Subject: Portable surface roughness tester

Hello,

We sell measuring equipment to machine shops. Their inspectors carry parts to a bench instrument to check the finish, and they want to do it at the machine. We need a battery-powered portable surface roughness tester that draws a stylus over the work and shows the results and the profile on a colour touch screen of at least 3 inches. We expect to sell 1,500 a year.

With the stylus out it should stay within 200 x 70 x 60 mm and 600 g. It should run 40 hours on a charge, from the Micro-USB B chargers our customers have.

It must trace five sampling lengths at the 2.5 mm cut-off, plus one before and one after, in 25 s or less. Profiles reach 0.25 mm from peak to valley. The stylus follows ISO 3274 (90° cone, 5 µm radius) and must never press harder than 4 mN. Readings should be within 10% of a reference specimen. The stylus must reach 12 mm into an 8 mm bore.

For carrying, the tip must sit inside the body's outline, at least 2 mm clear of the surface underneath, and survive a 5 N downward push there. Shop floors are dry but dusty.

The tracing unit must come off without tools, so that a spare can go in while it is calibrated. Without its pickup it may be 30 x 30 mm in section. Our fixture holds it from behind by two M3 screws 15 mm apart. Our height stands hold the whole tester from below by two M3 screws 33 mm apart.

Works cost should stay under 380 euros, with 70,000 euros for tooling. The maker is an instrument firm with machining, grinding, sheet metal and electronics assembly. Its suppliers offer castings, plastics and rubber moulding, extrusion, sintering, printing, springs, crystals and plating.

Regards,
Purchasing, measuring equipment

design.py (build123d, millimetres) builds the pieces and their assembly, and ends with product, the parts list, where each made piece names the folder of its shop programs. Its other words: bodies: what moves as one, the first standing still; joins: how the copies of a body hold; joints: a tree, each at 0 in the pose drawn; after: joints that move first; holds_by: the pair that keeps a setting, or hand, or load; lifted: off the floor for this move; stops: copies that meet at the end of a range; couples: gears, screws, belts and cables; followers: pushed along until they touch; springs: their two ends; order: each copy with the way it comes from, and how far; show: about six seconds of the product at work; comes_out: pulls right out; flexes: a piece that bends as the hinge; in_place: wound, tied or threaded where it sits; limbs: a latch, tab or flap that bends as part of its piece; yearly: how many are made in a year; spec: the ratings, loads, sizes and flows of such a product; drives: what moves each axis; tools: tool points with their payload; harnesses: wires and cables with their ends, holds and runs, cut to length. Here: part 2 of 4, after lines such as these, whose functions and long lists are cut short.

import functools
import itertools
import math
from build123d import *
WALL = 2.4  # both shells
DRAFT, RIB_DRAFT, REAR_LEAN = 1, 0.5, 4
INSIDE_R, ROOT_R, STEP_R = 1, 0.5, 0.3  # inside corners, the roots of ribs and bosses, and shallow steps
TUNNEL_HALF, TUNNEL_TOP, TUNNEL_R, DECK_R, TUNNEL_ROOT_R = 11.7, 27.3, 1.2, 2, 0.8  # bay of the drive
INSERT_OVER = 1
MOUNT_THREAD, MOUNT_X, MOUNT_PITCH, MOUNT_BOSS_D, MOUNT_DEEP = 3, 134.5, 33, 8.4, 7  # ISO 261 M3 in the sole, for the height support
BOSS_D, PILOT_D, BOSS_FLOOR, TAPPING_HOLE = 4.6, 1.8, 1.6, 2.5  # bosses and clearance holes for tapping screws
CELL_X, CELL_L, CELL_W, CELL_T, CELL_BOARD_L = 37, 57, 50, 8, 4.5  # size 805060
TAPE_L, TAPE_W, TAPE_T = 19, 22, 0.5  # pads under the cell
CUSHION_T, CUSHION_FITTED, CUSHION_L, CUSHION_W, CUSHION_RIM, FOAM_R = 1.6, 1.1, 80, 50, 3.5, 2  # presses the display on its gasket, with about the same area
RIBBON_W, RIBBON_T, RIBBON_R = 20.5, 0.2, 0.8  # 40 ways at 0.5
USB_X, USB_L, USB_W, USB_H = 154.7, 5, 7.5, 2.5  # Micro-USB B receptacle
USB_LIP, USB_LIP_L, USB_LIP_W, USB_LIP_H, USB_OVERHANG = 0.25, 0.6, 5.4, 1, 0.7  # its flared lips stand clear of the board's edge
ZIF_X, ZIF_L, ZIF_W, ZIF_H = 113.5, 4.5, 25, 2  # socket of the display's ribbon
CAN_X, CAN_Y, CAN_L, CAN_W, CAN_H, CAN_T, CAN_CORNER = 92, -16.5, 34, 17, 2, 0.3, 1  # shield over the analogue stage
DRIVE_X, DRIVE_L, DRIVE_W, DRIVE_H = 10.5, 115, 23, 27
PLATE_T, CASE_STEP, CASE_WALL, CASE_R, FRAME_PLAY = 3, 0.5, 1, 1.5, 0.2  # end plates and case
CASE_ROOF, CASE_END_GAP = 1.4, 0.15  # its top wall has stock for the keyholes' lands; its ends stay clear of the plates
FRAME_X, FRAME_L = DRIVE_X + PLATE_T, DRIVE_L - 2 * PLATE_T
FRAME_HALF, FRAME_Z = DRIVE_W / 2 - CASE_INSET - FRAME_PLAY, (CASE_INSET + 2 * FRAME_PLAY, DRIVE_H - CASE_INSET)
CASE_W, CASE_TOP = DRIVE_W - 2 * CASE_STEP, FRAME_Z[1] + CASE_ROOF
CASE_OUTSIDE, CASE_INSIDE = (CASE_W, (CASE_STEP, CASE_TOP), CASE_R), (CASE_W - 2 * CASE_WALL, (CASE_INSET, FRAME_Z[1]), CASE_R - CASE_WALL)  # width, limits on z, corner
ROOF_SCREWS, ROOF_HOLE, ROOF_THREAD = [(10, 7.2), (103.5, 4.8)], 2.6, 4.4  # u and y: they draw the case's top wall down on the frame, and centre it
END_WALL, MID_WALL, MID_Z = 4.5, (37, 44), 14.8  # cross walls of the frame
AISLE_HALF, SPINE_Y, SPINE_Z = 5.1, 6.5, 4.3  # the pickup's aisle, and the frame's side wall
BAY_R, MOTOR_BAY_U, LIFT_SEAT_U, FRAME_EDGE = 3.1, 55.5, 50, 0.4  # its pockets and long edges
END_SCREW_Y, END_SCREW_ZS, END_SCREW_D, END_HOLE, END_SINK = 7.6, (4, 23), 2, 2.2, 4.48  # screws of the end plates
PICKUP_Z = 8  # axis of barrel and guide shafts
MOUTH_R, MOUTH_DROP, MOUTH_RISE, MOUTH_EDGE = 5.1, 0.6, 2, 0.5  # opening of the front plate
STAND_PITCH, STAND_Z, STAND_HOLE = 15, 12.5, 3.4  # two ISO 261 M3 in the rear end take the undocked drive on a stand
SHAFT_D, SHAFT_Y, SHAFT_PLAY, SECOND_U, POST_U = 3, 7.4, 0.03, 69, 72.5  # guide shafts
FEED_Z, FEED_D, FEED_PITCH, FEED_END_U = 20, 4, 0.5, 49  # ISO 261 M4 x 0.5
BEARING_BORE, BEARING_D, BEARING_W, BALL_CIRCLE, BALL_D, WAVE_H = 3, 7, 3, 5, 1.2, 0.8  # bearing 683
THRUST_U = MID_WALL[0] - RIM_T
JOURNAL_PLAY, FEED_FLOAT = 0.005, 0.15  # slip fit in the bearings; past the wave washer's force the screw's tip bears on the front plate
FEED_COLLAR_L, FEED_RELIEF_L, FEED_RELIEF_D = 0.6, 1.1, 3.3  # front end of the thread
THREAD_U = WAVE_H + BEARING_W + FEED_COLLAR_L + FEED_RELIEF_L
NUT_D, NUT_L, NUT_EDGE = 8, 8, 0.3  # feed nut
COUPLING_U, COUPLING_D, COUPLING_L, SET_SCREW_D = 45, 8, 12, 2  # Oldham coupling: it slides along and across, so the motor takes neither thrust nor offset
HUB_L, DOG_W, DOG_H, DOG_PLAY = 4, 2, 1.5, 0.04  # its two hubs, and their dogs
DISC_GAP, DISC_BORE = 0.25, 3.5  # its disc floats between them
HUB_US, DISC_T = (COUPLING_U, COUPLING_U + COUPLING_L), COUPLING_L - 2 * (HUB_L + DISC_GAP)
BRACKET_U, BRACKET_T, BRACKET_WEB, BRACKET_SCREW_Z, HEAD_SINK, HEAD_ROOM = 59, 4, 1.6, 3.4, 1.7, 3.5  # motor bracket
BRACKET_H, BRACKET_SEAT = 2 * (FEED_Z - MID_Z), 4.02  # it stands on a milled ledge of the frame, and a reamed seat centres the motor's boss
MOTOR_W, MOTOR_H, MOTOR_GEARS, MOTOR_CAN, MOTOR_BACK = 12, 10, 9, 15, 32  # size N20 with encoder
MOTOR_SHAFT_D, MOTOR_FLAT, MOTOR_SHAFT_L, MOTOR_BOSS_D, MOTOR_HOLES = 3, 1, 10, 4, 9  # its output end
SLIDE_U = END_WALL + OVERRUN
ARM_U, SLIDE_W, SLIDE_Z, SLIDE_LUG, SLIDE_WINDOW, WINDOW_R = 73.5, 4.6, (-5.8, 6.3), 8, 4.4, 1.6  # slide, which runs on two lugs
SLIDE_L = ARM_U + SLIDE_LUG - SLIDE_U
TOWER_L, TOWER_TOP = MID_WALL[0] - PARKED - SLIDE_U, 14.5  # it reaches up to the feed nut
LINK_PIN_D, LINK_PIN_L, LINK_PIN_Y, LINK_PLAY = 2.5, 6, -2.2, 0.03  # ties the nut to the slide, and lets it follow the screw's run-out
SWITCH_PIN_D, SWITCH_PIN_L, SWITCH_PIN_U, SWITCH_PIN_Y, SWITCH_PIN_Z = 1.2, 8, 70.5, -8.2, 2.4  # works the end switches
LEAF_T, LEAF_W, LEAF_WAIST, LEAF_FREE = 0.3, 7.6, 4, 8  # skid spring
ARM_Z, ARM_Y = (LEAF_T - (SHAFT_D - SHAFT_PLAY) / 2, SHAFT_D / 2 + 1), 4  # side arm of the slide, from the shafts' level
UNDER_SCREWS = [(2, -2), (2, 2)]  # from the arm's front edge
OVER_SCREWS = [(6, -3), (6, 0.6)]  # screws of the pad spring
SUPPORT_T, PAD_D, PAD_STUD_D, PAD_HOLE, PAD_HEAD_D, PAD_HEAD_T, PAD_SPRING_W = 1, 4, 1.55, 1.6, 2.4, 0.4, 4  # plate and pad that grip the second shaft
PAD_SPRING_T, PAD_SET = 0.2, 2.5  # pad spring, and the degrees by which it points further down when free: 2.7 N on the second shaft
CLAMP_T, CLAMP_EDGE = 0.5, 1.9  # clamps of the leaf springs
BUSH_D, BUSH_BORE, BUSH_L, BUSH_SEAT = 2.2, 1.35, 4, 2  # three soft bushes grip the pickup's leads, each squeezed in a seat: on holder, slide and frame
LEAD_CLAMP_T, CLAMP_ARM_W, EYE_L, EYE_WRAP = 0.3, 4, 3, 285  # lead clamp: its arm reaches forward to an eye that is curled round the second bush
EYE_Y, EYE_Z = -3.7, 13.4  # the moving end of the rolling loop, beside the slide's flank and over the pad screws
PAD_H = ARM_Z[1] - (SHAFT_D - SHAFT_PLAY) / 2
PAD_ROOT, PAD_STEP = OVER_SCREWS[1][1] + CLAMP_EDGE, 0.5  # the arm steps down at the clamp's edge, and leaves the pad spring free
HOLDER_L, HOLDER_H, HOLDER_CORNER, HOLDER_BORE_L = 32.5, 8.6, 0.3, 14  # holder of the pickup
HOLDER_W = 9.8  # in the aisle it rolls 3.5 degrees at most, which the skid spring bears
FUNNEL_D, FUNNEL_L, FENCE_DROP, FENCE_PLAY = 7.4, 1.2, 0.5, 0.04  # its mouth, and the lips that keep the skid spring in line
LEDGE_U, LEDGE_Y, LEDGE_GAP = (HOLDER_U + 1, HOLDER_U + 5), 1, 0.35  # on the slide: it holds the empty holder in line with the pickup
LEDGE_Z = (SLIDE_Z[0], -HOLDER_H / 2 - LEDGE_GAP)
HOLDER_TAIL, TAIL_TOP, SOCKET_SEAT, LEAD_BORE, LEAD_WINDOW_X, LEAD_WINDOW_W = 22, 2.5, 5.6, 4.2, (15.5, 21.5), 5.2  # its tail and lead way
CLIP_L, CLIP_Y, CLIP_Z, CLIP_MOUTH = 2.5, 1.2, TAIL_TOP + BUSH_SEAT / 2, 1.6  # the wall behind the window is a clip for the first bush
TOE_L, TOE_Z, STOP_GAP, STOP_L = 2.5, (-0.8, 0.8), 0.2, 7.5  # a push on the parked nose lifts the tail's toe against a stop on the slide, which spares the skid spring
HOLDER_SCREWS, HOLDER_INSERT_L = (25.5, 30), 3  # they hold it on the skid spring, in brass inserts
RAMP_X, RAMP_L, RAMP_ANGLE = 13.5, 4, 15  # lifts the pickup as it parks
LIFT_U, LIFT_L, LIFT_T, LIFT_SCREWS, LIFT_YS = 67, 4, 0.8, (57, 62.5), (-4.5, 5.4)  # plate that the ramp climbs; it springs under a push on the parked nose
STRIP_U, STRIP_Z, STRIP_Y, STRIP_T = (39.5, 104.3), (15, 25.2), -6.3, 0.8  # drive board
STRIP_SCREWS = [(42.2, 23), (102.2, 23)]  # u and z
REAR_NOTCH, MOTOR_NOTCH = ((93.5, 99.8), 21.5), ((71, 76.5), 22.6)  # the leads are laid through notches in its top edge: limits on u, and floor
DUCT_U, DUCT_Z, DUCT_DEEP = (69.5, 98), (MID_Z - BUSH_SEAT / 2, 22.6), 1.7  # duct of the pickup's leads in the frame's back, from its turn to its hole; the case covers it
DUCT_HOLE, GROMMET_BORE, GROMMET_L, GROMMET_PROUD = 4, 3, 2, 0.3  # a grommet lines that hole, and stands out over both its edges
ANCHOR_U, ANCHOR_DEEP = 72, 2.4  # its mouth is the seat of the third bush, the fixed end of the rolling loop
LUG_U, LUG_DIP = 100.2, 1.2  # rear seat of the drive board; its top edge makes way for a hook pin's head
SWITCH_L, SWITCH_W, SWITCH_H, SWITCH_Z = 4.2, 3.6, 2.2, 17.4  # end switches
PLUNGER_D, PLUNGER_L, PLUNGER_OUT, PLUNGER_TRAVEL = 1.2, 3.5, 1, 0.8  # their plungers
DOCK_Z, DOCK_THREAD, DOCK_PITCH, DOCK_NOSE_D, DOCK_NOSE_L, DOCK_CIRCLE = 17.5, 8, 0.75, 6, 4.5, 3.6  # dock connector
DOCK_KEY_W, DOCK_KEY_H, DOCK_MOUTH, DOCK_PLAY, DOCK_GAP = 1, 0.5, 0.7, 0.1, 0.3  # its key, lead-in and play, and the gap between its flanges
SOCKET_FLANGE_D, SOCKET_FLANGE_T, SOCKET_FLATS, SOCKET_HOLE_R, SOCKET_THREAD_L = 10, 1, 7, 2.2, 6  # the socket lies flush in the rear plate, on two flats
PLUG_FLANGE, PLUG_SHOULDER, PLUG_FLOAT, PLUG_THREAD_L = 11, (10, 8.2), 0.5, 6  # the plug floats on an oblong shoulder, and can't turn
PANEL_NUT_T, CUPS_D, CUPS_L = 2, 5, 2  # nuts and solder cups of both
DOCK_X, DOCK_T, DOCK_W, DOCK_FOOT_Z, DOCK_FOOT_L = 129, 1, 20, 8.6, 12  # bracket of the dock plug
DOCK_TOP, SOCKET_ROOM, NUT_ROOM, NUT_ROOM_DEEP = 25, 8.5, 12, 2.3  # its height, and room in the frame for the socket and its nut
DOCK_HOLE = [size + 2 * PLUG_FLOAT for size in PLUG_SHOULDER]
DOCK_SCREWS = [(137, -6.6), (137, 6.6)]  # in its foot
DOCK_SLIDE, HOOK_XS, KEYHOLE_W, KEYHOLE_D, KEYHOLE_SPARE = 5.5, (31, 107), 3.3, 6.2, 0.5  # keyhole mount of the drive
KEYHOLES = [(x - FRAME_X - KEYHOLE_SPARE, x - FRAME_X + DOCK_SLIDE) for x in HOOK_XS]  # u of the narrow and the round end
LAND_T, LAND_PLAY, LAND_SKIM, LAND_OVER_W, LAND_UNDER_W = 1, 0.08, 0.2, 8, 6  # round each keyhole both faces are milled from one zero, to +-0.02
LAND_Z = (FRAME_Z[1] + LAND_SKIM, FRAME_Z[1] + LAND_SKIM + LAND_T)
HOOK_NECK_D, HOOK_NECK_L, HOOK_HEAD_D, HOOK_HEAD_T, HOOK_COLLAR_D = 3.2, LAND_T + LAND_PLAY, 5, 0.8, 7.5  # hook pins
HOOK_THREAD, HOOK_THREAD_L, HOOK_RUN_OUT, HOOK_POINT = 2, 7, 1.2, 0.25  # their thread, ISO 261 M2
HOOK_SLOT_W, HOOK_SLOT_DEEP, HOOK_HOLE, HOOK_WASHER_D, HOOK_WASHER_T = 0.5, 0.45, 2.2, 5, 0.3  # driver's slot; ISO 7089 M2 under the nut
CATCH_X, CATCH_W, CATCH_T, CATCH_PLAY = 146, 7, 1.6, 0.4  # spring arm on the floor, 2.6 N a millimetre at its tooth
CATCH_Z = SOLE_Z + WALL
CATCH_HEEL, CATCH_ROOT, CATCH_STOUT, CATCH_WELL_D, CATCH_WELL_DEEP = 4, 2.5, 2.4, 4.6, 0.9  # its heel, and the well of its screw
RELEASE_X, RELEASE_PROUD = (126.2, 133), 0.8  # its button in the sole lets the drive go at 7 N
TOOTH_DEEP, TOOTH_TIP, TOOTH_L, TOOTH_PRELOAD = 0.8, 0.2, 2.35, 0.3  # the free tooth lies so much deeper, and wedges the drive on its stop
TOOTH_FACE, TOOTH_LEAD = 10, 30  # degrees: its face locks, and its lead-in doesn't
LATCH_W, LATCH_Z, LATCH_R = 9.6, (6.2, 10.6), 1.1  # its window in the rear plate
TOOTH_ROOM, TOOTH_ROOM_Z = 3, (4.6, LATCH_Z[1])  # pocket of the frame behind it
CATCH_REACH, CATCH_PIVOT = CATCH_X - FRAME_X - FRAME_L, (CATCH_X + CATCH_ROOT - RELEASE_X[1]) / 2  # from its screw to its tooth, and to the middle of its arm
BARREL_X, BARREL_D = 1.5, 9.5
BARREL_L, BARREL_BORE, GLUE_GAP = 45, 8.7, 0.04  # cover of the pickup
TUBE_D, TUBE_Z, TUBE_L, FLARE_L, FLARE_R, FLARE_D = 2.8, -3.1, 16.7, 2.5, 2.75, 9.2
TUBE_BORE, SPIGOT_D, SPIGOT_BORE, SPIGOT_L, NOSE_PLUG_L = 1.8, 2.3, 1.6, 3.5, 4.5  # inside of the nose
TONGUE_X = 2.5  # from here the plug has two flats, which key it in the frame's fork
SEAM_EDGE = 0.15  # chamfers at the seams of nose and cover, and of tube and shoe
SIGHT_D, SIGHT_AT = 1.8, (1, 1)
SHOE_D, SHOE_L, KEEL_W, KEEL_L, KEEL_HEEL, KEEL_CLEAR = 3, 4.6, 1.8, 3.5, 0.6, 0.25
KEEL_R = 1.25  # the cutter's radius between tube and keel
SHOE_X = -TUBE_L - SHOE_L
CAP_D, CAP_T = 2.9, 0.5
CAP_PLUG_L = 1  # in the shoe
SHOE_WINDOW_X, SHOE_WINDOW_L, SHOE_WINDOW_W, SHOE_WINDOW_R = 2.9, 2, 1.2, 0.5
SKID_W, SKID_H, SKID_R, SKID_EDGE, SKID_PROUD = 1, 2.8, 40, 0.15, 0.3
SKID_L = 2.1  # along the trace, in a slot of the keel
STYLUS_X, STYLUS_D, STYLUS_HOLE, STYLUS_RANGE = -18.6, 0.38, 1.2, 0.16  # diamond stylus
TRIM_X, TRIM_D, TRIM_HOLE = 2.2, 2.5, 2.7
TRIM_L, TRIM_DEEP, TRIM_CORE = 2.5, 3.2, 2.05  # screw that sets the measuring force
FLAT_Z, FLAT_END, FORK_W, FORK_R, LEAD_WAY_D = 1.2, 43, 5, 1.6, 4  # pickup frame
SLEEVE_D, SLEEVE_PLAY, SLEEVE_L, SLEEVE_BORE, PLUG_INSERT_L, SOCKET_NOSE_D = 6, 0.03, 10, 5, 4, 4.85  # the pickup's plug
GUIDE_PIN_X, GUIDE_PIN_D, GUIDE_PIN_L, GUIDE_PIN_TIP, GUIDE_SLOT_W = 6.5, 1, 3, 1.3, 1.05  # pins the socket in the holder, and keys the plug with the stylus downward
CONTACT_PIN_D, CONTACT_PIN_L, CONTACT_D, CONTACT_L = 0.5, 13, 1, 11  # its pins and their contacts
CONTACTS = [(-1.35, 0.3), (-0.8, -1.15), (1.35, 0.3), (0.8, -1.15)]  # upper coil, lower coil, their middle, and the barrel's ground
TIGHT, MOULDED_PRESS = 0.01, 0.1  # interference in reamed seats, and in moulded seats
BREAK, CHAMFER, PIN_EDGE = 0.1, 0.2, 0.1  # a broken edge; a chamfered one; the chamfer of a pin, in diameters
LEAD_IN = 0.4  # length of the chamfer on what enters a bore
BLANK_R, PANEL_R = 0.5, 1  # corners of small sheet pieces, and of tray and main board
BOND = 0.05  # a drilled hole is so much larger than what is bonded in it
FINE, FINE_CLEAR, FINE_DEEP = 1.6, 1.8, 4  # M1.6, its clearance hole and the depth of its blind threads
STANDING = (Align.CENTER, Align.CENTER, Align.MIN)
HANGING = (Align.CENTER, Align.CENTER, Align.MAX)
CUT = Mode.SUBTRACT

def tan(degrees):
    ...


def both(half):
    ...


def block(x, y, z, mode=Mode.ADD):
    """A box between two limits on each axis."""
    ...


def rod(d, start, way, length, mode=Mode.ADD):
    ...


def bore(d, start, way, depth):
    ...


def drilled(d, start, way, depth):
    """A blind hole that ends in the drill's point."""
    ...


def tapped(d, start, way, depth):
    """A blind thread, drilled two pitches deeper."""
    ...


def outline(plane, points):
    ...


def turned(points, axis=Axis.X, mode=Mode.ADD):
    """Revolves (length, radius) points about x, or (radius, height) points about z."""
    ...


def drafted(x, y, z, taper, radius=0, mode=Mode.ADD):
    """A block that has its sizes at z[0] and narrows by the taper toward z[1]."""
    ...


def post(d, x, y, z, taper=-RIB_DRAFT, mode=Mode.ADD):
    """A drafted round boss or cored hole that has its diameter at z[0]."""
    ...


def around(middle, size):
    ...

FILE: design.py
def make_usb_socket():
    """Micro-USB B: mouth 6.9 x 1.85, 3.5 deep. Its origin lies under the mouth, on the board."""
    def section(wide, high, corner):
        w, low, top = wide / 2, (USB_H - high) / 2, (USB_H + high) / 2
        return outline(Plane.YZ, [(-w, top), (-w, low + corner), (corner - w, low), (w - corner, low), (w, low + corner), (w, top)])

    def lips(plane, half):
        return outline(plane, [(-USB_LIP_L, -half), (0, -half - USB_LIP), (0, half + USB_LIP), (-USB_LIP_L, half)])

    with BuildPart() as socket:
        extrude(section(USB_W, USB_H, 0.9), USB_L, dir=(-1, 0, 0))
        extrude(lips(Plane.XZ.shift_origin((0, 0, USB_H / 2)), USB_H / 2), USB_LIP_W / 2, both=True)
        extrude(lips(Plane.XY.offset(USB_H - USB_LIP_H), USB_W / 2), USB_LIP_H / 2, both=True)
        extrude(section(6.9, 1.85, 0.75), 3.5, dir=(-1, 0, 0), mode=CUT)
        block((-3.5, -0.8), both(2.5), around(USB_H / 2 + 0.35, 0.6))  # tongue
    return socket.part


def make_ribbon_socket():
    with BuildPart() as socket:
        block((0, ZIF_L), both(ZIF_W / 2), (0, ZIF_H))
        block((0, ZIF_L / 2), both(RIBBON_W / 2), around(ZIF_H / 2, RIBBON_T), CUT)
    return socket.part


def make_shield_can():
    with BuildPart() as can:
        for plane, across, along in ((Plane.XZ, CAN_L, CAN_W), (Plane.YZ, CAN_W, CAN_L)):
            with BuildSketch(plane):
                RectangleRounded(across, 2 * CAN_H, 2 * CAN_T)
                RectangleRounded(across - 2 * CAN_T, 2 * (CAN_H - CAN_T), CAN_T, mode=CUT)
                Rectangle(across, CAN_H, align=(Align.CENTER, Align.MAX), mode=CUT)
            extrude(amount=along / 2 - CAN_CORNER, both=True)
    return can.part


def make_header(body, room):
    """Its origin lies under the board, in the middle of the pins."""
    with BuildPart() as header:
        for (x, wide, z), mode in ((body, Mode.ADD), (room, CUT)):
            block(x, both(wide / 2), z, mode)
    return header.part


def make_cell():
    with BuildPart() as cell:
        block((0, CELL_L), both(CELL_W / 2), (0, CELL_T))
        fillet(cell.edges().filter_by(Axis.X), 0.3 * CELL_T)
    return cell.part


def make_cell_protection():
    with BuildPart() as board:
        block((CELL_L, CELL_L + CELL_BOARD_L), both(CELL_W / 2 - 0.75), around(CELL_T / 2, 3.6))
    return board.part


def make_cell_tape():
    with BuildPart() as tape:
        with BuildSketch():
            RectangleRounded(TAPE_L, TAPE_W, FOAM_R)
        extrude(amount=TAPE_T)
    return tape.part


def make_dock_bracket():
    """Its origin lies in the front face, level with the foot's underside."""
    top = DOCK_TOP - DOCK_FOOT_Z
    with BuildPart() as bracket:
        extrude(outline(Plane.XZ, [(0, 0), (DOCK_FOOT_L, 0), (DOCK_FOOT_L, DOCK_T), (DOCK_T, DOCK_T), (DOCK_T, top), (0, top)]), DOCK_W / 2, both=True)
        for corner, radius in ((DOCK_T, DOCK_T), (0, 2 * DOCK_T)):
            fillet(bracket.edges().filter_by(Axis.Y).sort_by_distance((corner, 0, corner))[0], radius)
        with BuildSketch(Plane.YZ):
            with Locations((0, DOCK_Z - DOCK_FOOT_Z)):
                RectangleRounded(*DOCK_HOLE, BLANK_R)
        extrude(amount=DOCK_T, mode=CUT)
        for x, y in DOCK_SCREWS:
            bore(TAPPING_HOLE, (x - DOCK_X, y, 0), (0, 0, 1), DOCK_T)
    return bracket.part


def make_dock_plug():
    """Its origin lies in the flange's seat. The nut seats on the shoulder, and leaves the bracket free."""
    flange, nose = DRIVE_X + DRIVE_L + DOCK_GAP - DOCK_X, (DOCK_NOSE_D - DOCK_PLAY) / 2
    tip, end, key = flange - DOCK_NOSE_L, PLUG_THREAD_L + CUPS_L, (DOCK_KEY_W + DOCK_PLAY) / 2
    with BuildPart() as plug:
        turned([(tip, 0), (tip, nose - LEAD_IN), (tip + LEAD_IN, nose), (0, nose), (0, DOCK_THREAD / 2), (PLUG_THREAD_L, DOCK_THREAD / 2),
                (PLUG_THREAD_L, CUPS_D / 2), (end, CUPS_D / 2), (end, 0)])
        half = [(tip, key + PLUG_FLOAT), (tip + 2 * PLUG_FLOAT, key), (flange, key)]
        extrude(outline(Plane.XY.offset(nose - DOCK_KEY_H), [(x, -y) for x, y in half] + half[::-1]), DOCK_KEY_H, mode=CUT)  # flared keyway
        for size, reach in (((PLUG_FLANGE, PLUG_FLANGE), flange), (PLUG_SHOULDER, DOCK_T + DOCK_PLAY)):
            with BuildSketch(Plane.YZ):
                RectangleRounded(*size, BLANK_R)
            extrude(amount=reach)
    return plug.part


def make_hook_pin():
    """Its origin lies in the collar's seat, under the tunnel's roof."""
    r, neck, collar = HOOK_THREAD / 2, HOOK_NECK_D / 2, LAND_Z[1] - TUNNEL_TOP
    head, end, rim = collar - HOOK_NECK_L, collar - HOOK_NECK_L - HOOK_HEAD_T, HOOK_HEAD_D / 2
    with BuildPart() as pin:
        turned([(0, HOOK_THREAD_L), (r - HOOK_POINT, HOOK_THREAD_L), (r, HOOK_THREAD_L - HOOK_POINT), (r, 0), (HOOK_COLLAR_D / 2, 0), (HOOK_COLLAR_D / 2, collar), (neck, collar),
                (neck, head), (rim - LEAD_IN, head), (rim, head - CHAMFER), (rim, end + CHAMFER), (rim - CHAMFER, end), (0, end)], Axis.Z)
        with Locations((0, 0, end)):  # a screwdriver holds the pin while its nut is drawn up
            Box(HOOK_COLLAR_D, HOOK_SLOT_W, HOOK_SLOT_DEEP, align=STANDING, mode=CUT)
    return pin.part


def catch_lines():
    """The catch's lower and upper outline, each from the tooth to the heel."""
    sill, sunk = LATCH_Z[0] - CATCH_Z, TOOTH_DEEP + TOOTH_PRELOAD
    nose, tip, throat = -CATCH_REACH - TOOTH_L, -CATCH_REACH - TOOTH_DEEP * tan(TOOTH_FACE), sill + BREAK
    (front, rear), button, neck = (x - CATCH_X for x in RELEASE_X), -WALL - RELEASE_PROUD, throat + CATCH_STOUT
    lower = [(nose, sill - sunk + (tip - TOOTH_TIP - nose) * tan(TOOTH_LEAD)), (tip - TOOTH_TIP, sill - sunk), (tip, sill - sunk),
             ((TOOTH_PRELOAD + BREAK) * tan(TOOTH_FACE) - CATCH_REACH, throat), (front, throat),
             (front + CHAMFER, button), (rear - CHAMFER, button), (rear, 0), (CATCH_HEEL, 0)]
    upper = [(nose + LEAD_IN, neck), (front + CATCH_T, neck), (rear - CATCH_T, CATCH_T), (-CATCH_ROOT - LEAD_IN, CATCH_T),
             (-CATCH_ROOT, CATCH_STOUT), (CATCH_HEEL - CHAMFER, CATCH_STOUT)]
    return lower, upper


def catch_side():
    lower, upper = catch_lines()
    with BuildSketch(Plane.XZ) as side:
        Polygon(*lower, *upper[::-1], align=None)
        fillet([side.vertices().sort_by_distance(corner)[0] for corner in lower[4:8] + upper[:4]], ROOT_R)
    return side.sketch


def make_catch():
    """It reaches through the drive's rear plate and hooks down behind it. Its origin lies in its hole, on the floor."""
    (front, rear), button = (x - CATCH_X for x in RELEASE_X), -WALL - RELEASE_PROUD
    with BuildPart() as catch:
        extrude(catch_side(), CATCH_W, both=True)
        drafted(both(2 * CATCH_REACH), both(CATCH_W / 2), (button, LATCH_Z[1]), DRAFT, mode=Mode.INTERSECT)
        drafted((front + CATCH_STOUT, rear - CATCH_T), both(CATCH_W / 2 - CATCH_T), (button + CATCH_T, LATCH_Z[1]), -DRAFT, ROOT_R, CUT)  # cores the button
        bore(HOOK_HOLE, (0, 0, 0), (0, 0, 1), CATCH_STOUT)
    return catch.part


# Drive unit

END_SCREWS = [(y, z) for y in both(END_SCREW_Y) for z in END_SCREW_ZS]
STAND_SCREWS = [(y, STAND_Z) for y in both(STAND_PITCH / 2)]
BRACKET_SCREWS = [(BRACKET_U + BRACKET_T / 2, FEED_Z + z) for z in both(BRACKET_SCREW_Z)]
REAR_WALL, END_THREAD, SECOND_FLOOR, ARCH_W = FRAME_L - END_WALL, END_WALL + 1, SECOND_U - 0.8, 2 * AISLE_HALF
UNDER, OVER = FRAME_Z[0] - 4, FRAME_Z[1] + 4
BAYS = {  # limits on u, z and y
    "aisle of the pickup": ((END_WALL, REAR_WALL), (UNDER, MID_Z), (STRIP_Y, AISLE_HALF)),
    "bay of the nut": ((END_WALL, MID_WALL[0]), (PICKUP_Z, OVER), (STRIP_Y, AISLE_HALF)),
    "bay of the coupling": ((MID_WALL[1], LUG_U), (PICKUP_Z, OVER), (STRIP_Y, AISLE_HALF)),
    "way of the rear hook pin": ((LUG_U - 2 * BAY_R, LUG_U + BAY_R), (FRAME_Z[1] - LUG_DIP, OVER + BAY_R), (STRIP_Y, KEYHOLE_D / 2)),
    "seat of the motor bracket": ((MOTOR_BAY_U, LUG_U), (MID_Z, OVER), (AISLE_HALF, SPINE_Y)),
    "window for the pad": ((POST_U, REAR_WALL), (UNDER, MID_Z), (AISLE_HALF, FRAME_HALF + 0.3)),
    "seat of the lift plate": ((LIFT_SEAT_U, POST_U + 2 * BAY_R), (UNDER, SPINE_Z), (AISLE_HALF, FRAME_HALF + 0.3)),
}


def make_drive_case():
    with BuildPart() as case:
        with BuildSketch(Plane.YZ.offset(CASE_END_GAP)):
            for (wide, z, corner), mode in ((CASE_OUTSIDE, Mode.ADD), (CASE_INSIDE, CUT)):
                with Locations((0, sum(z) / 2)):
                    RectangleRounded(wide, z[1] - z[0], corner, mode=mode)
        extrude(amount=FRAME_L - 2 * CASE_END_GAP)
        for wide, z, deep in ((LAND_OVER_W, LAND_Z[1], CASE_ROOF), (LAND_UNDER_W, LAND_Z[0], -LAND_SKIM), (KEYHOLE_W, LAND_Z[0], LAND_T)):
            with BuildSketch(Plane.XY.offset(z)):  # lands and slots for the hook pins
                with Locations(*[(sum(ends) / 2, 0) for ends in KEYHOLES]):
                    SlotCenterToCenter(DOCK_SLIDE + KEYHOLE_SPARE, wide)
            extrude(amount=deep, mode=CUT)
        for _, u in KEYHOLES:
            bore(KEYHOLE_D, (u, 0, CASE_TOP), (0, 0, -1), CASE_ROOF)
        with Locations(*[(u, y, CASE_TOP) for u, y in ROOF_SCREWS]):
            CounterSinkHole(ROOF_HOLE / 2, END_SINK / 2, CASE_ROOF, 90)  # ISO 10642 M2
    return case.part


def end_plate():
    """Its outer face lies at x = 0 and looks toward -x."""
    with BuildPart() as plate:
        with BuildSketch(Plane.YZ):
            with Locations((0, DRIVE_H / 2)):
                RectangleRounded(DRIVE_W, DRIVE_H, CASE_R)
        extrude(amount=PLATE_T)
        chamfer(plate.faces().sort_by(Axis.X)[0].edges(), CHAMFER)
        with Locations(*[Plane((0, y, z), z_dir=(-1, 0, 0)) for y, z in END_SCREWS]):
            CounterSinkHole(END_HOLE / 2, END_SINK / 2, counter_sink_angle=90)  # ISO 10642 M2
    return plate.part


def mouth():
    with BuildSketch(Plane.YZ) as opening:
        with Locations((0, PICKUP_Z + (MOUTH_RISE - MOUTH_DROP) / 2)):
            SlotCenterToCenter(MOUTH_RISE + MOUTH_DROP, 2 * MOUTH_R, rotation=90)
    return opening.sketch


def make_front_plate():
    with BuildPart() as plate:
        add(end_plate())
        extrude(mouth(), PLATE_T, mode=CUT)
        chamfer(plate.edges(Select.LAST).filter_by(Axis.X, reverse=True), MOUTH_EDGE)
    return plate.part


def latch_window(x=0, z=LATCH_Z):
    with BuildSketch(Plane.YZ.offset(x)) as opening:
        with Locations((0, sum(z) / 2)):
            RectangleRounded(LATCH_W, z[1] - z[0], LATCH_R)
    return opening.sketch


def socket_hole():
    with BuildSketch(Plane.YZ) as opening:
        with Locations((0, DOCK_Z)):
            RectangleRounded(SOCKET_FLATS + BOND, DOCK_THREAD + BOND, SOCKET_HOLE_R)
    return opening.sketch


def make_rear_plate():
    with BuildPart() as plate:
        add(end_plate())
        extrude(latch_window(), PLATE_T, mode=CUT)
        chamfer(plate.edges(Select.LAST).group_by(Axis.X)[0], LEAD_IN)
        extrude(socket_hole(), PLATE_T, mode=CUT)
        bore(SOCKET_FLANGE_D + 2 * DOCK_PLAY, (0, 0, DOCK_Z), (1, 0, 0), SOCKET_FLANGE_T)
        for y, z in STAND_SCREWS:
            bore(STAND_HOLE, (0, y, z), (1, 0, 0), PLATE_T)
    return plate.part


def bay(u, z, y):
    """A pocket milled into the frame from the near side."""
    with BuildSketch(Plane.XZ.offset(-y[1])) as sketch:
        with Locations((sum(u) / 2, sum(z) / 2)):
            RectangleRounded(u[1] - u[0], z[1] - z[0], BAY_R)
    extrude(sketch.sketch, y[1] - y[0], mode=CUT)


def duct_line(y):
    """The middle of the leads' duct: forward out of the pad's window, up round a half turn, and rearward to its hole."""
    (turn, hole), (low, high) = DUCT_U, DUCT_Z
    with BuildLine(Plane.XZ.offset(-y), mode=Mode.PRIVATE) as line:
        Line((POST_U + BAY_R + BUSH_SEAT, low), (turn, low))
        ThreePointArc((turn, low), (turn - (high - low) / 2, (low + high) / 2), (turn, high))
        Line((turn, high), (hole, high))
    return line.wire()


def lead_duct():
    """What the duct, the bush's seat and the hole take out of the frame's back."""
    line, (turn, hole), (low, high) = duct_line(FRAME_HALF), DUCT_U, DUCT_Z
    with BuildPart() as duct:
        with BuildSketch(Plane(line @ 0, x_dir=(0, 1, 0), z_dir=(1, 0, 0))):
            Rectangle(2 * DUCT_DEEP, BUSH_SEAT)
        sweep(path=line)
        with BuildSketch(Plane.XZ.offset(-FRAME_HALF)):
            SlotCenterPoint(((turn + (line @ 0).X) / 2, low), (turn, low), BUSH_SEAT)
        extrude(amount=ANCHOR_DEEP)
        rod(DUCT_HOLE, (hole, SPINE_Y, high), (0, 1, 0), FRAME_HALF - SPINE_Y)
    return duct.part

def make_drive_frame():
    with BuildPart() as frame:
        block((0, FRAME_L), both(FRAME_HALF), FRAME_Z)
        chamfer(frame.edges().filter_by(Axis.X), FRAME_EDGE)
        block((END_WALL, REAR_WALL), (-FRAME_HALF, STRIP_Y), FRAME_Z, CUT)  # seats of the drive board
        for limits in BAYS.values():
            bay(*limits)
        with BuildSketch(Plane.YZ):
            SlotCenterToCenter(2 * (PICKUP_Z + MOUTH_RISE), ARCH_W, rotation=90)
        extrude(amount=END_WALL, mode=CUT)
        bore(BEARING_D - TIGHT, (0, 0, FEED_Z), (1, 0, 0), MID_WALL[1])  # tight seat of the rear bearing
        bore(BEARING_D, (0, 0, FEED_Z), (1, 0, 0), END_WALL)  # H7: the front bearing slides under its wave washer
        bore(SHAFT_D, (0, -SHAFT_Y, PICKUP_Z), (1, 0, 0), FRAME_L)
        bore(SHAFT_D, (SECOND_FLOOR, SHAFT_Y, PICKUP_Z), (1, 0, 0), FRAME_L)
        bore(SOCKET_ROOM, (LUG_U, 0, DOCK_Z), (1, 0, 0), FRAME_L)
        bore(NUT_ROOM, (FRAME_L, 0, DOCK_Z), (-1, 0, 0), NUT_ROOM_DEEP)
        extrude(latch_window(FRAME_L, TOOTH_ROOM_Z), -TOOTH_ROOM, mode=CUT)
        for y, z in STAND_SCREWS:
            bore(MOUNT_THREAD, (FRAME_L, y, z), (-1, 0, 0), END_THREAD + 0.5)
        for y, z in END_SCREWS:
            tapped(END_SCREW_D, (0, y, z), (1, 0, 0), END_THREAD)
            tapped(END_SCREW_D, (FRAME_L, y, z), (-1, 0, 0), END_THREAD)
        for u, y in ROOF_SCREWS:
            tapped(END_SCREW_D, (u, y, FRAME_Z[1]), (0, 0, -1), ROOF_THREAD)
        for u, z in STRIP_SCREWS:
            tapped(FINE, (u, STRIP_Y, z), (0, 1, 0), FINE_DEEP)
        for u in LIFT_SCREWS:
            tapped(FINE, (u, SHAFT_Y, SPINE_Z), (0, 0, 1), FINE_DEEP)
        with BuildSketch(Plane.XZ.offset(-FRAME_HALF)):  # sinks the heads of the motor bracket's screws
            with Locations(BRACKET_SCREWS[1]):
                SlotCenterToCenter(4 * BRACKET_SCREW_Z, HEAD_ROOM, rotation=90)
        extrude(amount=HEAD_SINK, mode=CUT)
        for u, z in BRACKET_SCREWS:
            bore(FINE_CLEAR, (u, SPINE_Y, z), (0, 1, 0), FRAME_HALF)
        add(lead_duct(), mode=CUT)
    return frame.part


def make_main_shaft():
    return make_pin(SHAFT_D - SHAFT_PLAY, FRAME_L - 0.2)


def make_second_shaft():
    return make_pin(SHAFT_D - SHAFT_PLAY, FRAME_L - SECOND_U - 0.1)


def arm_section():
    """The slide's side arm, with the stop that reaches forward over the holder's toe."""
    front, (low, top), stop = ARM_U - SLIDE_U, ARM_Z, TOE_Z[1] + STOP_GAP
    with BuildSketch(Plane.XZ) as section:
        Polygon((front, low), (SLIDE_L, low), (SLIDE_L, top), (front - STOP_L, top), (front - STOP_L, stop), (front, stop), align=None)
        fillet(section.vertices().sort_by_distance((front, stop))[0], WINDOW_R)
    return section.sketch


def make_slide():
    """Its origin lies in its front face, on the main shaft's axis."""
    arm, wide = SLIDE_L - SLIDE_LUG, both(SLIDE_W / 2)
    with BuildPart() as slide:
        block((0, SLIDE_L), wide, SLIDE_Z)
        block((0, TOWER_L), wide, (0, TOWER_TOP))
        extrude(arm_section(), SHAFT_Y + ARM_Y, dir=(0, 1, 0))
        block((arm - STOP_L, SLIDE_L), (SHAFT_Y + PAD_ROOT, SHAFT_Y + ARM_Y), (ARM_Z[1] - PAD_STEP, ARM_Z[1]), CUT)
        block([u - SLIDE_U for u in LEDGE_U], (0, SHAFT_Y + LEDGE_Y), LEDGE_Z)
        with BuildSketch(Plane.XZ):
            with Locations((SLIDE_LUG, 0)):
                RectangleRounded(arm - STOP_L - SLIDE_LUG, SLIDE_WINDOW, WINDOW_R, align=(Align.MIN, Align.CENTER))
        extrude(amount=SLIDE_W / 2, both=True, mode=CUT)
        bore(SHAFT_D, (0, 0, 0), (1, 0, 0), SLIDE_L)
        bore(LINK_PIN_D - 2 * TIGHT, (TOWER_L / 2, wide[0], FEED_Z - PICKUP_Z), (0, 1, 0), SLIDE_W)  # press fit of an ISO 2338 m6 pin
        drilled(SWITCH_PIN_D + BOND, (SWITCH_PIN_U - SLIDE_U, SWITCH_PIN_Y + SHAFT_Y, SLIDE_Z[1]), (0, 0, -1), SLIDE_Z[1] - SWITCH_PIN_Z)
        for x, y in UNDER_SCREWS + OVER_SCREWS:
            bore(FINE, (arm + x, SHAFT_Y + y, ARM_Z[0]), (0, 0, 1), ARM_Z[1] - ARM_Z[0])
    return slide.part


def make_support_plate():
    """Its origin lies under the middle of the side arm's front edge."""
    with BuildPart() as plate:
        with BuildSketch():
            with Locations((0, -ARM_Y)):
                RectangleRounded(SLIDE_LUG, ARM_Y + SHAFT_Y + PAD_D / 2, BLANK_R, align=Align.MIN)
            with Locations(*UNDER_SCREWS):
                Circle(FINE_CLEAR / 2, mode=CUT)
        extrude(amount=SUPPORT_T)
    return plate.part


def make_pad_spring():
    """Its origin lies on the drive's middle plane."""
    heel = OVER_SCREWS[0][1] - CLAMP_EDGE
    with BuildPart() as spring:
        with BuildSketch():
            with Locations((0, heel)):
                RectangleRounded(PAD_SPRING_W, SHAFT_Y + PAD_D / 2 - heel, BLANK_R, align=(Align.CENTER, Align.MIN))
            with Locations(*[(0, y) for _, y in OVER_SCREWS]):
                Circle(FINE_CLEAR / 2, mode=CUT)
            with Locations((0, SHAFT_Y)):
                Circle(PAD_HOLE / 2, mode=CUT)
        extrude(amount=PAD_SPRING_T)
    return spring.part


EYE_ROOT = EYE_Y + BUSH_SEAT / 2 + 2 * LEAD_CLAMP_T  # y at which the lead clamp's tab bends up
EYE_STEM = EYE_Z - PICKUP_Z - ARM_Z[1] - PAD_SPRING_T - 2 * LEAD_CLAMP_T  # its straight length, from the bend to the curl


def clamp_base():
    """What stays flat of the lead clamp: its seat on the pad spring, its arm, and the root of its tab."""
    u, near = OVER_SCREWS[0]
    (front, rear), heel, flank, tab = around(u, PAD_SPRING_W), near - CLAMP_EDGE, PAD_ROOT - CLAMP_ARM_W, EYE_L - STOP_L
    with BuildSketch() as base:
        Polygon((-STOP_L, EYE_ROOT), (tab, EYE_ROOT), (tab, flank), (front, flank), (front, heel), (rear, heel), (rear, PAD_ROOT), (-STOP_L, PAD_ROOT), align=None)
        fillet(base.vertices().filter_by(lambda corner: abs(corner.Y - EYE_ROOT) > BREAK), BLANK_R)
        with Locations(*OVER_SCREWS):
            Circle(FINE_CLEAR / 2, mode=CUT)
    return base.sketch


def eye_section():
    t, r = LEAD_CLAMP_T, BUSH_SEAT / 2
    with BuildSketch(Plane.YZ.offset(-STOP_L)) as section:
        with BuildLine():
            faces = []
            for z in (0, t):
                bend = JernArc((EYE_ROOT, z), (-1, 0), 2 * t - z, -90)
                stem = PolarLine(bend @ 1, EYE_STEM, 90)
                faces.append((bend @ 0, JernArc(stem @ 1, (0, 1), r + z, EYE_WRAP) @ 1))
            for ends in zip(*faces):
                Line(*ends)
        make_face()
    return section.sketch


def make_lead_clamp():
    """Lies on the pad spring, and holds the pickup's leads at the loop's level. Its origin lies over the middle of the side arm's front edge."""
    with BuildPart() as clamp:
        extrude(clamp_base(), LEAD_CLAMP_T)
        extrude(eye_section(), EYE_L, dir=(1, 0, 0))
    return clamp.part


def make_pad():
    with BuildPart() as pad:
        Cylinder(PAD_D / 2, PAD_H, align=STANDING)
        Cylinder(PAD_STUD_D / 2, PAD_H + PAD_SPRING_T, align=STANDING)
        rod(PAD_HEAD_D, (0, 0, PAD_H + PAD_SPRING_T), (0, 0, 1), PAD_HEAD_T)  # staked over the spring
        fillet(pad.faces().sort_by(Axis.Z)[-1].edges(), PAD_HEAD_T / 2)
    return pad.part


def make_skid_spring():
    """Its origin lies in the middle of its free length. The edge of its wide end lies against the slide's flank, which aims the pickup."""
    front, root, back = HOLDER_SCREWS[0] - 2.2 - HOLDER_L - LEAF_FREE / 2, LEAF_FREE / 2, LEAF_FREE / 2 + SLIDE_LUG
    half, flank = LEAF_W / 2, SLIDE_W / 2 - SHAFT_Y
    with BuildPart() as spring:
        with BuildSketch() as blank:
            Polygon((front, -half), (root, -half), (root, flank), (back, flank), (back, half), (front, half), align=None)
            fillet(blank.vertices(), BLANK_R)
            RectangleRounded(LEAF_FREE - 0.6, LEAF_W - LEAF_WAIST, 1, mode=CUT)
            with Locations(*[(x - HOLDER_L - root, 0) for x in HOLDER_SCREWS], *[(root + x, y) for x, y in UNDER_SCREWS]):
                Circle(FINE_CLEAR / 2, mode=CUT)
        extrude(amount=LEAF_T)
    return spring.part


def holder_core():
    """The room that the mould's side core leaves in the holder."""
    seat, leads = SOCKET_SEAT / 2, LEAD_BORE / 2
    with BuildPart() as core:
        turned([(0, 0), (0, FUNNEL_D / 2), (FUNNEL_L, seat + 0.1), (SLEEVE_L, seat), (HOLDER_BORE_L, seat),
                (HOLDER_BORE_L, leads), (LEAD_WINDOW_X[0], leads), (LEAD_WINDOW_X[0], 0)])
    return core.part


def moulded_holder():
    r, w, tail, toe, lips = HOLDER_H / 2, HOLDER_W / 2, HOLDER_TAIL, HOLDER_L + TOE_L, ARM_Z[0] - FENCE_DROP
    clip = LEAD_WINDOW_X[1] + CLIP_L
    side = [(0, r), (0, -r), (RAMP_X, -r), (RAMP_X + RAMP_L, RAMP_L * tan(RAMP_ANGLE) - r), (tail, lips), (HOLDER_L, lips),
            (HOLDER_L, TOE_Z[0]), (toe, TOE_Z[0]), (toe, TOE_Z[1]), (HOLDER_L, TOE_Z[1]), (HOLDER_L, TAIL_TOP), (clip, TAIL_TOP), (clip - CHAMFER, r)]
    flank = w - (r - HOLDER_CORNER) * tan(RIB_DRAFT)
    half = [(w - HOLDER_CORNER, -r), (flank, HOLDER_CORNER - r), (w, 0), (flank, r - HOLDER_CORNER), (w - HOLDER_CORNER, r)]
    with BuildPart() as holder:
        extrude(outline(Plane.XZ, side), HOLDER_W, both=True)
        extrude(outline(Plane.YZ, half + [(-y, -z) for y, z in half]), toe, dir=(1, 0, 0), mode=Mode.INTERSECT)
        block((LEAD_WINDOW_X[1], HOLDER_L), both((LEAF_W + FENCE_PLAY) / 2), (ARM_Z[0], -r), CUT)  # seat of the skid spring
        for z in both(r):  # way out for the leads
            drafted(LEAD_WINDOW_X, both(LEAD_WINDOW_W / 2), (0, z), -RIB_DRAFT, 0.4, CUT)
        bore(BUSH_SEAT, (clip, CLIP_Y, CLIP_Z), (-1, 0, 0), BUSH_L)  # the clip's lips spring off the mould
        block((clip - BUSH_L, clip), around(CLIP_Y, CLIP_MOUTH), (TAIL_TOP, r), CUT)
        for x in HOLDER_SCREWS:
            post(FINE + INSERT_OVER, x, 0, (ARM_Z[0], TAIL_TOP), RIB_DRAFT, CUT)
        add(holder_core(), mode=CUT)
    return holder.part


def make_holder():
    """Its origin lies in its mouth, on the pickup's axis."""
    with BuildPart() as holder:
        add(moulded_holder())
        bore(SLEEVE_D, (0, 0, 0), (1, 0, 0), SLEEVE_L)
        bore(GUIDE_PIN_D + BOND, (GUIDE_PIN_X, 0, 0), (0, 0, 1), HOLDER_H)
    return holder.part


def make_pickup_socket():
    """Its origin lies in the face of its base; the nose enters the pickup's sleeve."""
    base, nose, end = (SOCKET_SEAT + MOULDED_PRESS) / 2, SOCKET_NOSE_D / 2, HOLDER_BORE_L - SLEEVE_L
    with BuildPart() as socket:
        turned([(-SLEEVE_L / 2, 0), (-SLEEVE_L / 2, nose - 0.1), (0.3 - SLEEVE_L / 2, nose), (0, nose), (0, base), (end - 0.3, base), (end, base - 0.3), (end, 0)])
        for y, z in CONTACTS:
            bore(CONTACT_D + BOND, (end, y, z), (-1, 0, 0), CONTACT_L)
        drilled(GUIDE_PIN_D + BOND, (GUIDE_PIN_X - SLEEVE_L, 0, base), (0, 0, -1), base - GUIDE_PIN_TIP)
    return socket.part


def make_contact():
    with BuildPart() as contact:
        Cylinder(CONTACT_D / 2, CONTACT_L, align=STANDING)
        Cylinder(CONTACT_PIN_D / 2 - 0.01, SLEEVE_L / 2, align=STANDING, mode=CUT)  # its fingers grip the pin
    return contact.part


def make_lift_plate():
    """Its origin lies in the middle of the edge that the ramp climbs."""
    front, (near, side), far = LIFT_SCREWS[0] - 2.5 - LIFT_U, LIFT_YS, FRAME_HALF - 0.2
    with BuildPart() as plate:
        with BuildSketch() as blank:
            Polygon((0, near), (LIFT_L, near), (LIFT_L, far), (front, far), (front, side), (0, side), align=None)
            fillet(blank.vertices(), BLANK_R)
            with Locations(*[(u - LIFT_U, SHAFT_Y) for u in LIFT_SCREWS]):
                Circle(FINE_CLEAR / 2, mode=CUT)
        extrude(amount=LIFT_T)
    return plate.part


def make_feed_screw():
    """Its bearing seats are ground g5, so that nothing is pressed through the balls; behind the rear one it is eased to slide into the coupling."""
    journal, r, seat = (BEARING_BORE - JOURNAL_PLAY) / 2, FEED_D / 2, WAVE_H + BEARING_W
    root, relief = FEED_RELIEF_D / 2, seat + FEED_COLLAR_L
    tail, eased = (BEARING_BORE - SHAFT_PLAY) / 2, THRUST_U + BEARING_W
    with BuildPart() as screw:
        turned([(FEED_FLOAT, 0), (FEED_FLOAT, journal - WAVE_H + FEED_FLOAT), (WAVE_H, journal), (seat, journal), (seat, r),
                (relief, r), (relief, root), (THREAD_U, root), (THREAD_U, r),
                (THRUST_U - CHAMFER, r), (THRUST_U, r - CHAMFER), (THRUST_U, journal), (eased, journal), (eased, tail),
                (FEED_END_U - CHAMFER, tail), (FEED_END_U, journal - CHAMFER), (FEED_END_U, 0)])
        block((COUPLING_U, FEED_END_U), both(r), (MOTOR_FLAT, r), CUT)  # flat for the set screw
    return screw.part


def make_feed_nut():
    with BuildPart() as nut:
        Cylinder(NUT_D / 2, NUT_L, rotation=(0, 90, 0))
        chamfer(nut.edges().filter_by(GeomType.CIRCLE), NUT_EDGE)
        bore(FEED_D, (-NUT_L / 2, 0, 0), (1, 0, 0), NUT_L)
        bore(LINK_PIN_D + LINK_PLAY, (0, 0, 0), (0, -1, 0), NUT_D)
    return nut.part


def make_coupling_hub():
    """Its origin lies in its back; the dogs point to +x."""
    r, tip = COUPLING_D / 2, HUB_L + DOG_H
    with BuildPart() as hub:
        rod(COUPLING_D, (0, 0, 0), (1, 0, 0), tip)
        chamfer(hub.edges().filter_by(GeomType.CIRCLE), CHAMFER)
        for side in (-1, 1):
            block((HUB_L, tip), (side * (DOG_W - DOG_PLAY) / 2, side * r), both(r), CUT)
        bore(MOTOR_SHAFT_D, (0, 0, 0), (1, 0, 0), tip)
        bore(SET_SCREW_D, (HUB_L / 2, 0, 0), (0, 0, 1), r)
    return hub.part


def make_coupling_disc():
    """Its origin lies in its front face; its two slots cross."""
    r = COUPLING_D / 2
    with BuildPart() as disc:
        rod(COUPLING_D, (0, 0, 0), (1, 0, 0), DISC_T)
        bore(DISC_BORE, (0, 0, 0), (1, 0, 0), DISC_T)
        block((0, DOG_H), both(DOG_W / 2), both(r), CUT)
        block((DISC_T - DOG_H, DISC_T), both(r), both(DOG_W / 2), CUT)
    return disc.part


def make_motor_bracket():
    """Its origin lies in its front face, on the motor's axis."""
    with BuildPart() as bracket:
        block((0, BRACKET_T), (-MOTOR_W / 2, SPINE_Y), both(BRACKET_H / 2))
        block((0, BRACKET_T - BRACKET_WEB), both(SPINE_Y), both(HEAD_ROOM / 2), CUT)  # room for the screws' heads
        bore(BRACKET_SEAT, (0, 0, 0), (1, 0, 0), BRACKET_T)
        for y in both(MOTOR_HOLES / 2):
            bore(FINE_CLEAR, (0, y, 0), (1, 0, 0), BRACKET_T)
        for z in both(BRACKET_SCREW_Z):
            tapped(FINE, (BRACKET_T / 2, SPINE_Y, z), (0, -1, 0), FINE_DEEP)
    return bracket.part


def make_motor():
    end = -MOTOR_GEARS - MOTOR_CAN
    with BuildPart() as motor:
        Box(MOTOR_W, MOTOR_H, MOTOR_GEARS, align=HANGING)
        Cylinder(MOTOR_BOSS_D / 2, 0.8, align=STANDING)
        bore(MOTOR_SHAFT_D + 0.06, (0, 0, -4.5), (0, 0, 1), MOTOR_SHAFT_L)
        bore(7.9, (0, 0, -4.55), (0, 0, 1), 2.9)  # room of the last gear
        for x in both(MOTOR_HOLES / 2):
            bore(FINE, (x, 0, 0), (0, 0, -1), 2)
        with BuildSketch(Plane.XY.offset(-MOTOR_GEARS)):
            Circle(MOTOR_W / 2 - 0.01)
            Rectangle(MOTOR_W, MOTOR_H, mode=Mode.INTERSECT)
        extrude(amount=-MOTOR_CAN)
        rod(5, (0, 0, end), (0, 0, -1), 2)
        block(both(MOTOR_W / 2), both(MOTOR_H / 2), (end - 3, end - 2))  # encoder board
        rod(1, (0, 0, end), (0, 0, -1), 6)
        rod(7.6, (0, 0, -MOTOR_BACK), (0, 0, 1), 3)  # encoder magnet
    return motor.part


def make_motor_shaft():
    with BuildPart() as shaft:
        rod(MOTOR_SHAFT_D, (0, 0, -4.5), (0, 0, 1), MOTOR_SHAFT_L + 4.5)
        rod(7.2, (0, 0, -4.5), (0, 0, 1), 2.8)  # last gear
        block(both(MOTOR_SHAFT_D), (MOTOR_FLAT, MOTOR_SHAFT_D), (1, MOTOR_SHAFT_L), CUT)
    return shaft.part


def make_drive_board():
    """Its origin lies at its front lower corner; its y is the drive's z."""
    with BuildPart() as board:
        with BuildSketch():
            RectangleRounded(STRIP_U[1] - STRIP_U[0], STRIP_Z[1] - STRIP_Z[0], BLANK_R, align=Align.MIN)
            for (front, rear), floor in (REAR_NOTCH, MOTOR_NOTCH):
                with Locations(((front + rear) / 2 - STRIP_U[0], STRIP_Z[1] - STRIP_Z[0])):
                    RectangleRounded(rear - front, 2 * (STRIP_Z[1] - floor), PANEL_R, mode=CUT)
            with Locations(*[(u - STRIP_U[0], z - STRIP_Z[0]) for u, z in STRIP_SCREWS]):
                Circle(FINE_CLEAR / 2, mode=CUT)
        extrude(amount=STRIP_T)
    return board.part


def make_end_switch():
    """Its origin lies on the board, under the free plunger's tip, which points to +x."""
    with BuildPart() as switch:
        block((-PLUNGER_OUT - SWITCH_L, -PLUNGER_OUT), both(SWITCH_W / 2), (0, SWITCH_H))
        bore(PLUNGER_D + 0.06, (0, 0, SWITCH_H / 2), (-1, 0, 0), PLUNGER_L + PLUNGER_TRAVEL)
    return switch.part


def make_end_plunger():
    with BuildPart() as plunger:
        rod(PLUNGER_D, (0, 0, SWITCH_H / 2), (-1, 0, 0), PLUNGER_L)
    return plunger.part


def make_drive_socket():
    """Its origin lies in the flange's seat."""
    floor, r, end = SOCKET_FLANGE_T - DOCK_NOSE_L, DOCK_NOSE_D / 2, -SOCKET_THREAD_L
    with BuildPart() as socket:
        turned([(end - CUPS_L, 0), (end - CUPS_L, CUPS_D / 2), (end, CUPS_D / 2), (end, DOCK_THREAD / 2), (0, DOCK_THREAD / 2), (0, SOCKET_FLANGE_D / 2),
                (SOCKET_FLANGE_T, SOCKET_FLANGE_D / 2), (SOCKET_FLANGE_T, r + DOCK_MOUTH), (SOCKET_FLANGE_T - DOCK_MOUTH, r), (floor, r), (floor, 0)])
        for side in (-1, 1):
            block((end, 0), (side * SOCKET_FLATS / 2, side * DOCK_THREAD), both(DOCK_THREAD), CUT)
        block((floor, 0), both(DOCK_KEY_W / 2), (r - DOCK_KEY_H, r))  # key
    return socket.part


# Pickup

def make_pickup_cover():
    with BuildPart() as cover:
        turned([(0, BARREL_BORE / 2), (0, BARREL_D / 2), (BARREL_L, BARREL_D / 2), (BARREL_L, BARREL_BORE / 2)])
        chamfer(cover.edges().filter_by(GeomType.CIRCLE).group_by(SortBy.RADIUS)[-1], BREAK)
        chamfer(cover.faces().sort_by(Axis.X)[0].inner_wires()[0].edges(), SEAM_EDGE)
        bore(TRIM_HOLE, (TRIM_X, 0, 0), (0, 0, 1), BARREL_D)
    return cover.part


def stylus_ways(x, window):
    """The window over the stylus and the hole under it, with the shoe's front face at x."""
    bore(STYLUS_HOLE, (x + STYLUS_X - SHOE_X, 0, 0), (0, 0, -1), PICKUP_Z)
    drafted([x + end for end in window], both(SHOE_WINDOW_W / 2), (0, SHOE_D), 0, SHOE_WINDOW_R, CUT)


def make_pickup_nose():
    """Its origin lies on the tube's axis, in the barrel's front face."""
    plug_d, r = BARREL_BORE - GLUE_GAP, TUBE_D / 2
    spigot_r = (SPIGOT_D - GLUE_GAP) / 2
    with BuildPart() as nose:
        with BuildSketch(Plane.XZ):
            with BuildLine():
                Polyline((0, r + FLARE_L), (0, 0), (-TUBE_L - SPIGOT_L, 0), (-TUBE_L - SPIGOT_L, spigot_r), (-TUBE_L, spigot_r),
                         (-TUBE_L, r - SEAM_EDGE), (SEAM_EDGE - TUBE_L, r), (-FLARE_L, r))
                RadiusArc((-FLARE_L, r), (0, r + FLARE_L), -FLARE_R)
            make_face()
        revolve(axis=Axis.X)
        rod(FLARE_D, (0, 0, -TUBE_Z), (-1, 0, 0), 2 * TUBE_L, Mode.INTERSECT)
        rod(plug_d, (0, 0, -TUBE_Z), (1, 0, 0), NOSE_PLUG_L)
        chamfer(nose.faces().sort_by(Axis.X)[-1].edges(), CHAMFER)
        bore(SPIGOT_BORE, (NOSE_PLUG_L, 0, 0), (-1, 0, 0), 2 * TUBE_L)
        drilled(TUBE_BORE, (NOSE_PLUG_L, 0, 0), (-1, 0, 0), TUBE_L)
        bore(TRIM_CORE, (TRIM_X, 0, 0), (0, 0, 1), BARREL_D)  # guides the force spring
        bore(TRIM_D, (TRIM_X, 0, plug_d / 2 - TUBE_Z), (0, 0, -1), TRIM_DEEP)
        drilled(SIGHT_D, (-TRIM_X, SIGHT_AT[0], SIGHT_AT[1] - TUBE_Z), (1, 0, 0), 2 * TRIM_X)
        for side in (-1, 1):
            block((TONGUE_X, NOSE_PLUG_L), (side * (FORK_W - GLUE_GAP) / 2, side * BARREL_D), both(BARREL_D), CUT)
        stylus_ways(SHOE_X, around(SHOE_WINDOW_X, SHOE_WINDOW_L))
    return nose.part


def shoe_section():
    with BuildSketch(Plane.YZ) as section:
        Circle(SHOE_D / 2)
        Rectangle(KEEL_W, PICKUP_Z + TUBE_Z - KEEL_CLEAR, align=(Align.CENTER, Align.MAX))
        fillet(section.vertices().group_by(Axis.Y)[1], KEEL_R)
    return section.sketch


def make_skid_shoe():
    """Its origin lies on the tube's axis, in its front face."""
    sole = KEEL_CLEAR - PICKUP_Z - TUBE_Z
    with BuildPart() as shoe:
        extrude(shoe_section(), SHOE_L)
        extrude(outline(Plane.XZ, [(KEEL_L, sole), (SHOE_L, sole), (SHOE_L, -SHOE_D / 2 - KEEL_HEEL)]), SHOE_D, both=True, mode=CUT)
        bore(SPIGOT_D, (0, 0, 0), (1, 0, 0), SHOE_L)
        stylus_ways(0, (SHOE_WINDOW_X - SHOE_WINDOW_L / 2, SHOE_L + SHOE_WINDOW_W))
        with BuildSketch(Plane.XY.offset(sole)):
            with Locations((SKID_L - SKID_PROUD, 0)):
                SlotOverall(2 * SKID_L, SKID_W, align=(Align.MAX, Align.CENTER))
        extrude(amount=SKID_H - KEEL_CLEAR, mode=CUT)
    return shoe.part


def make_nose_cap():
    r, plug = CAP_D / 2, (SPIGOT_D - GLUE_GAP) / 2
    with BuildPart() as cap:
        turned([(-CAP_T, 0), (-CAP_T, r - CHAMFER), (CHAMFER - CAP_T, r), (0, r), (0, plug), (CAP_PLUG_L, plug), (CAP_PLUG_L, 0)])
    return cap.part
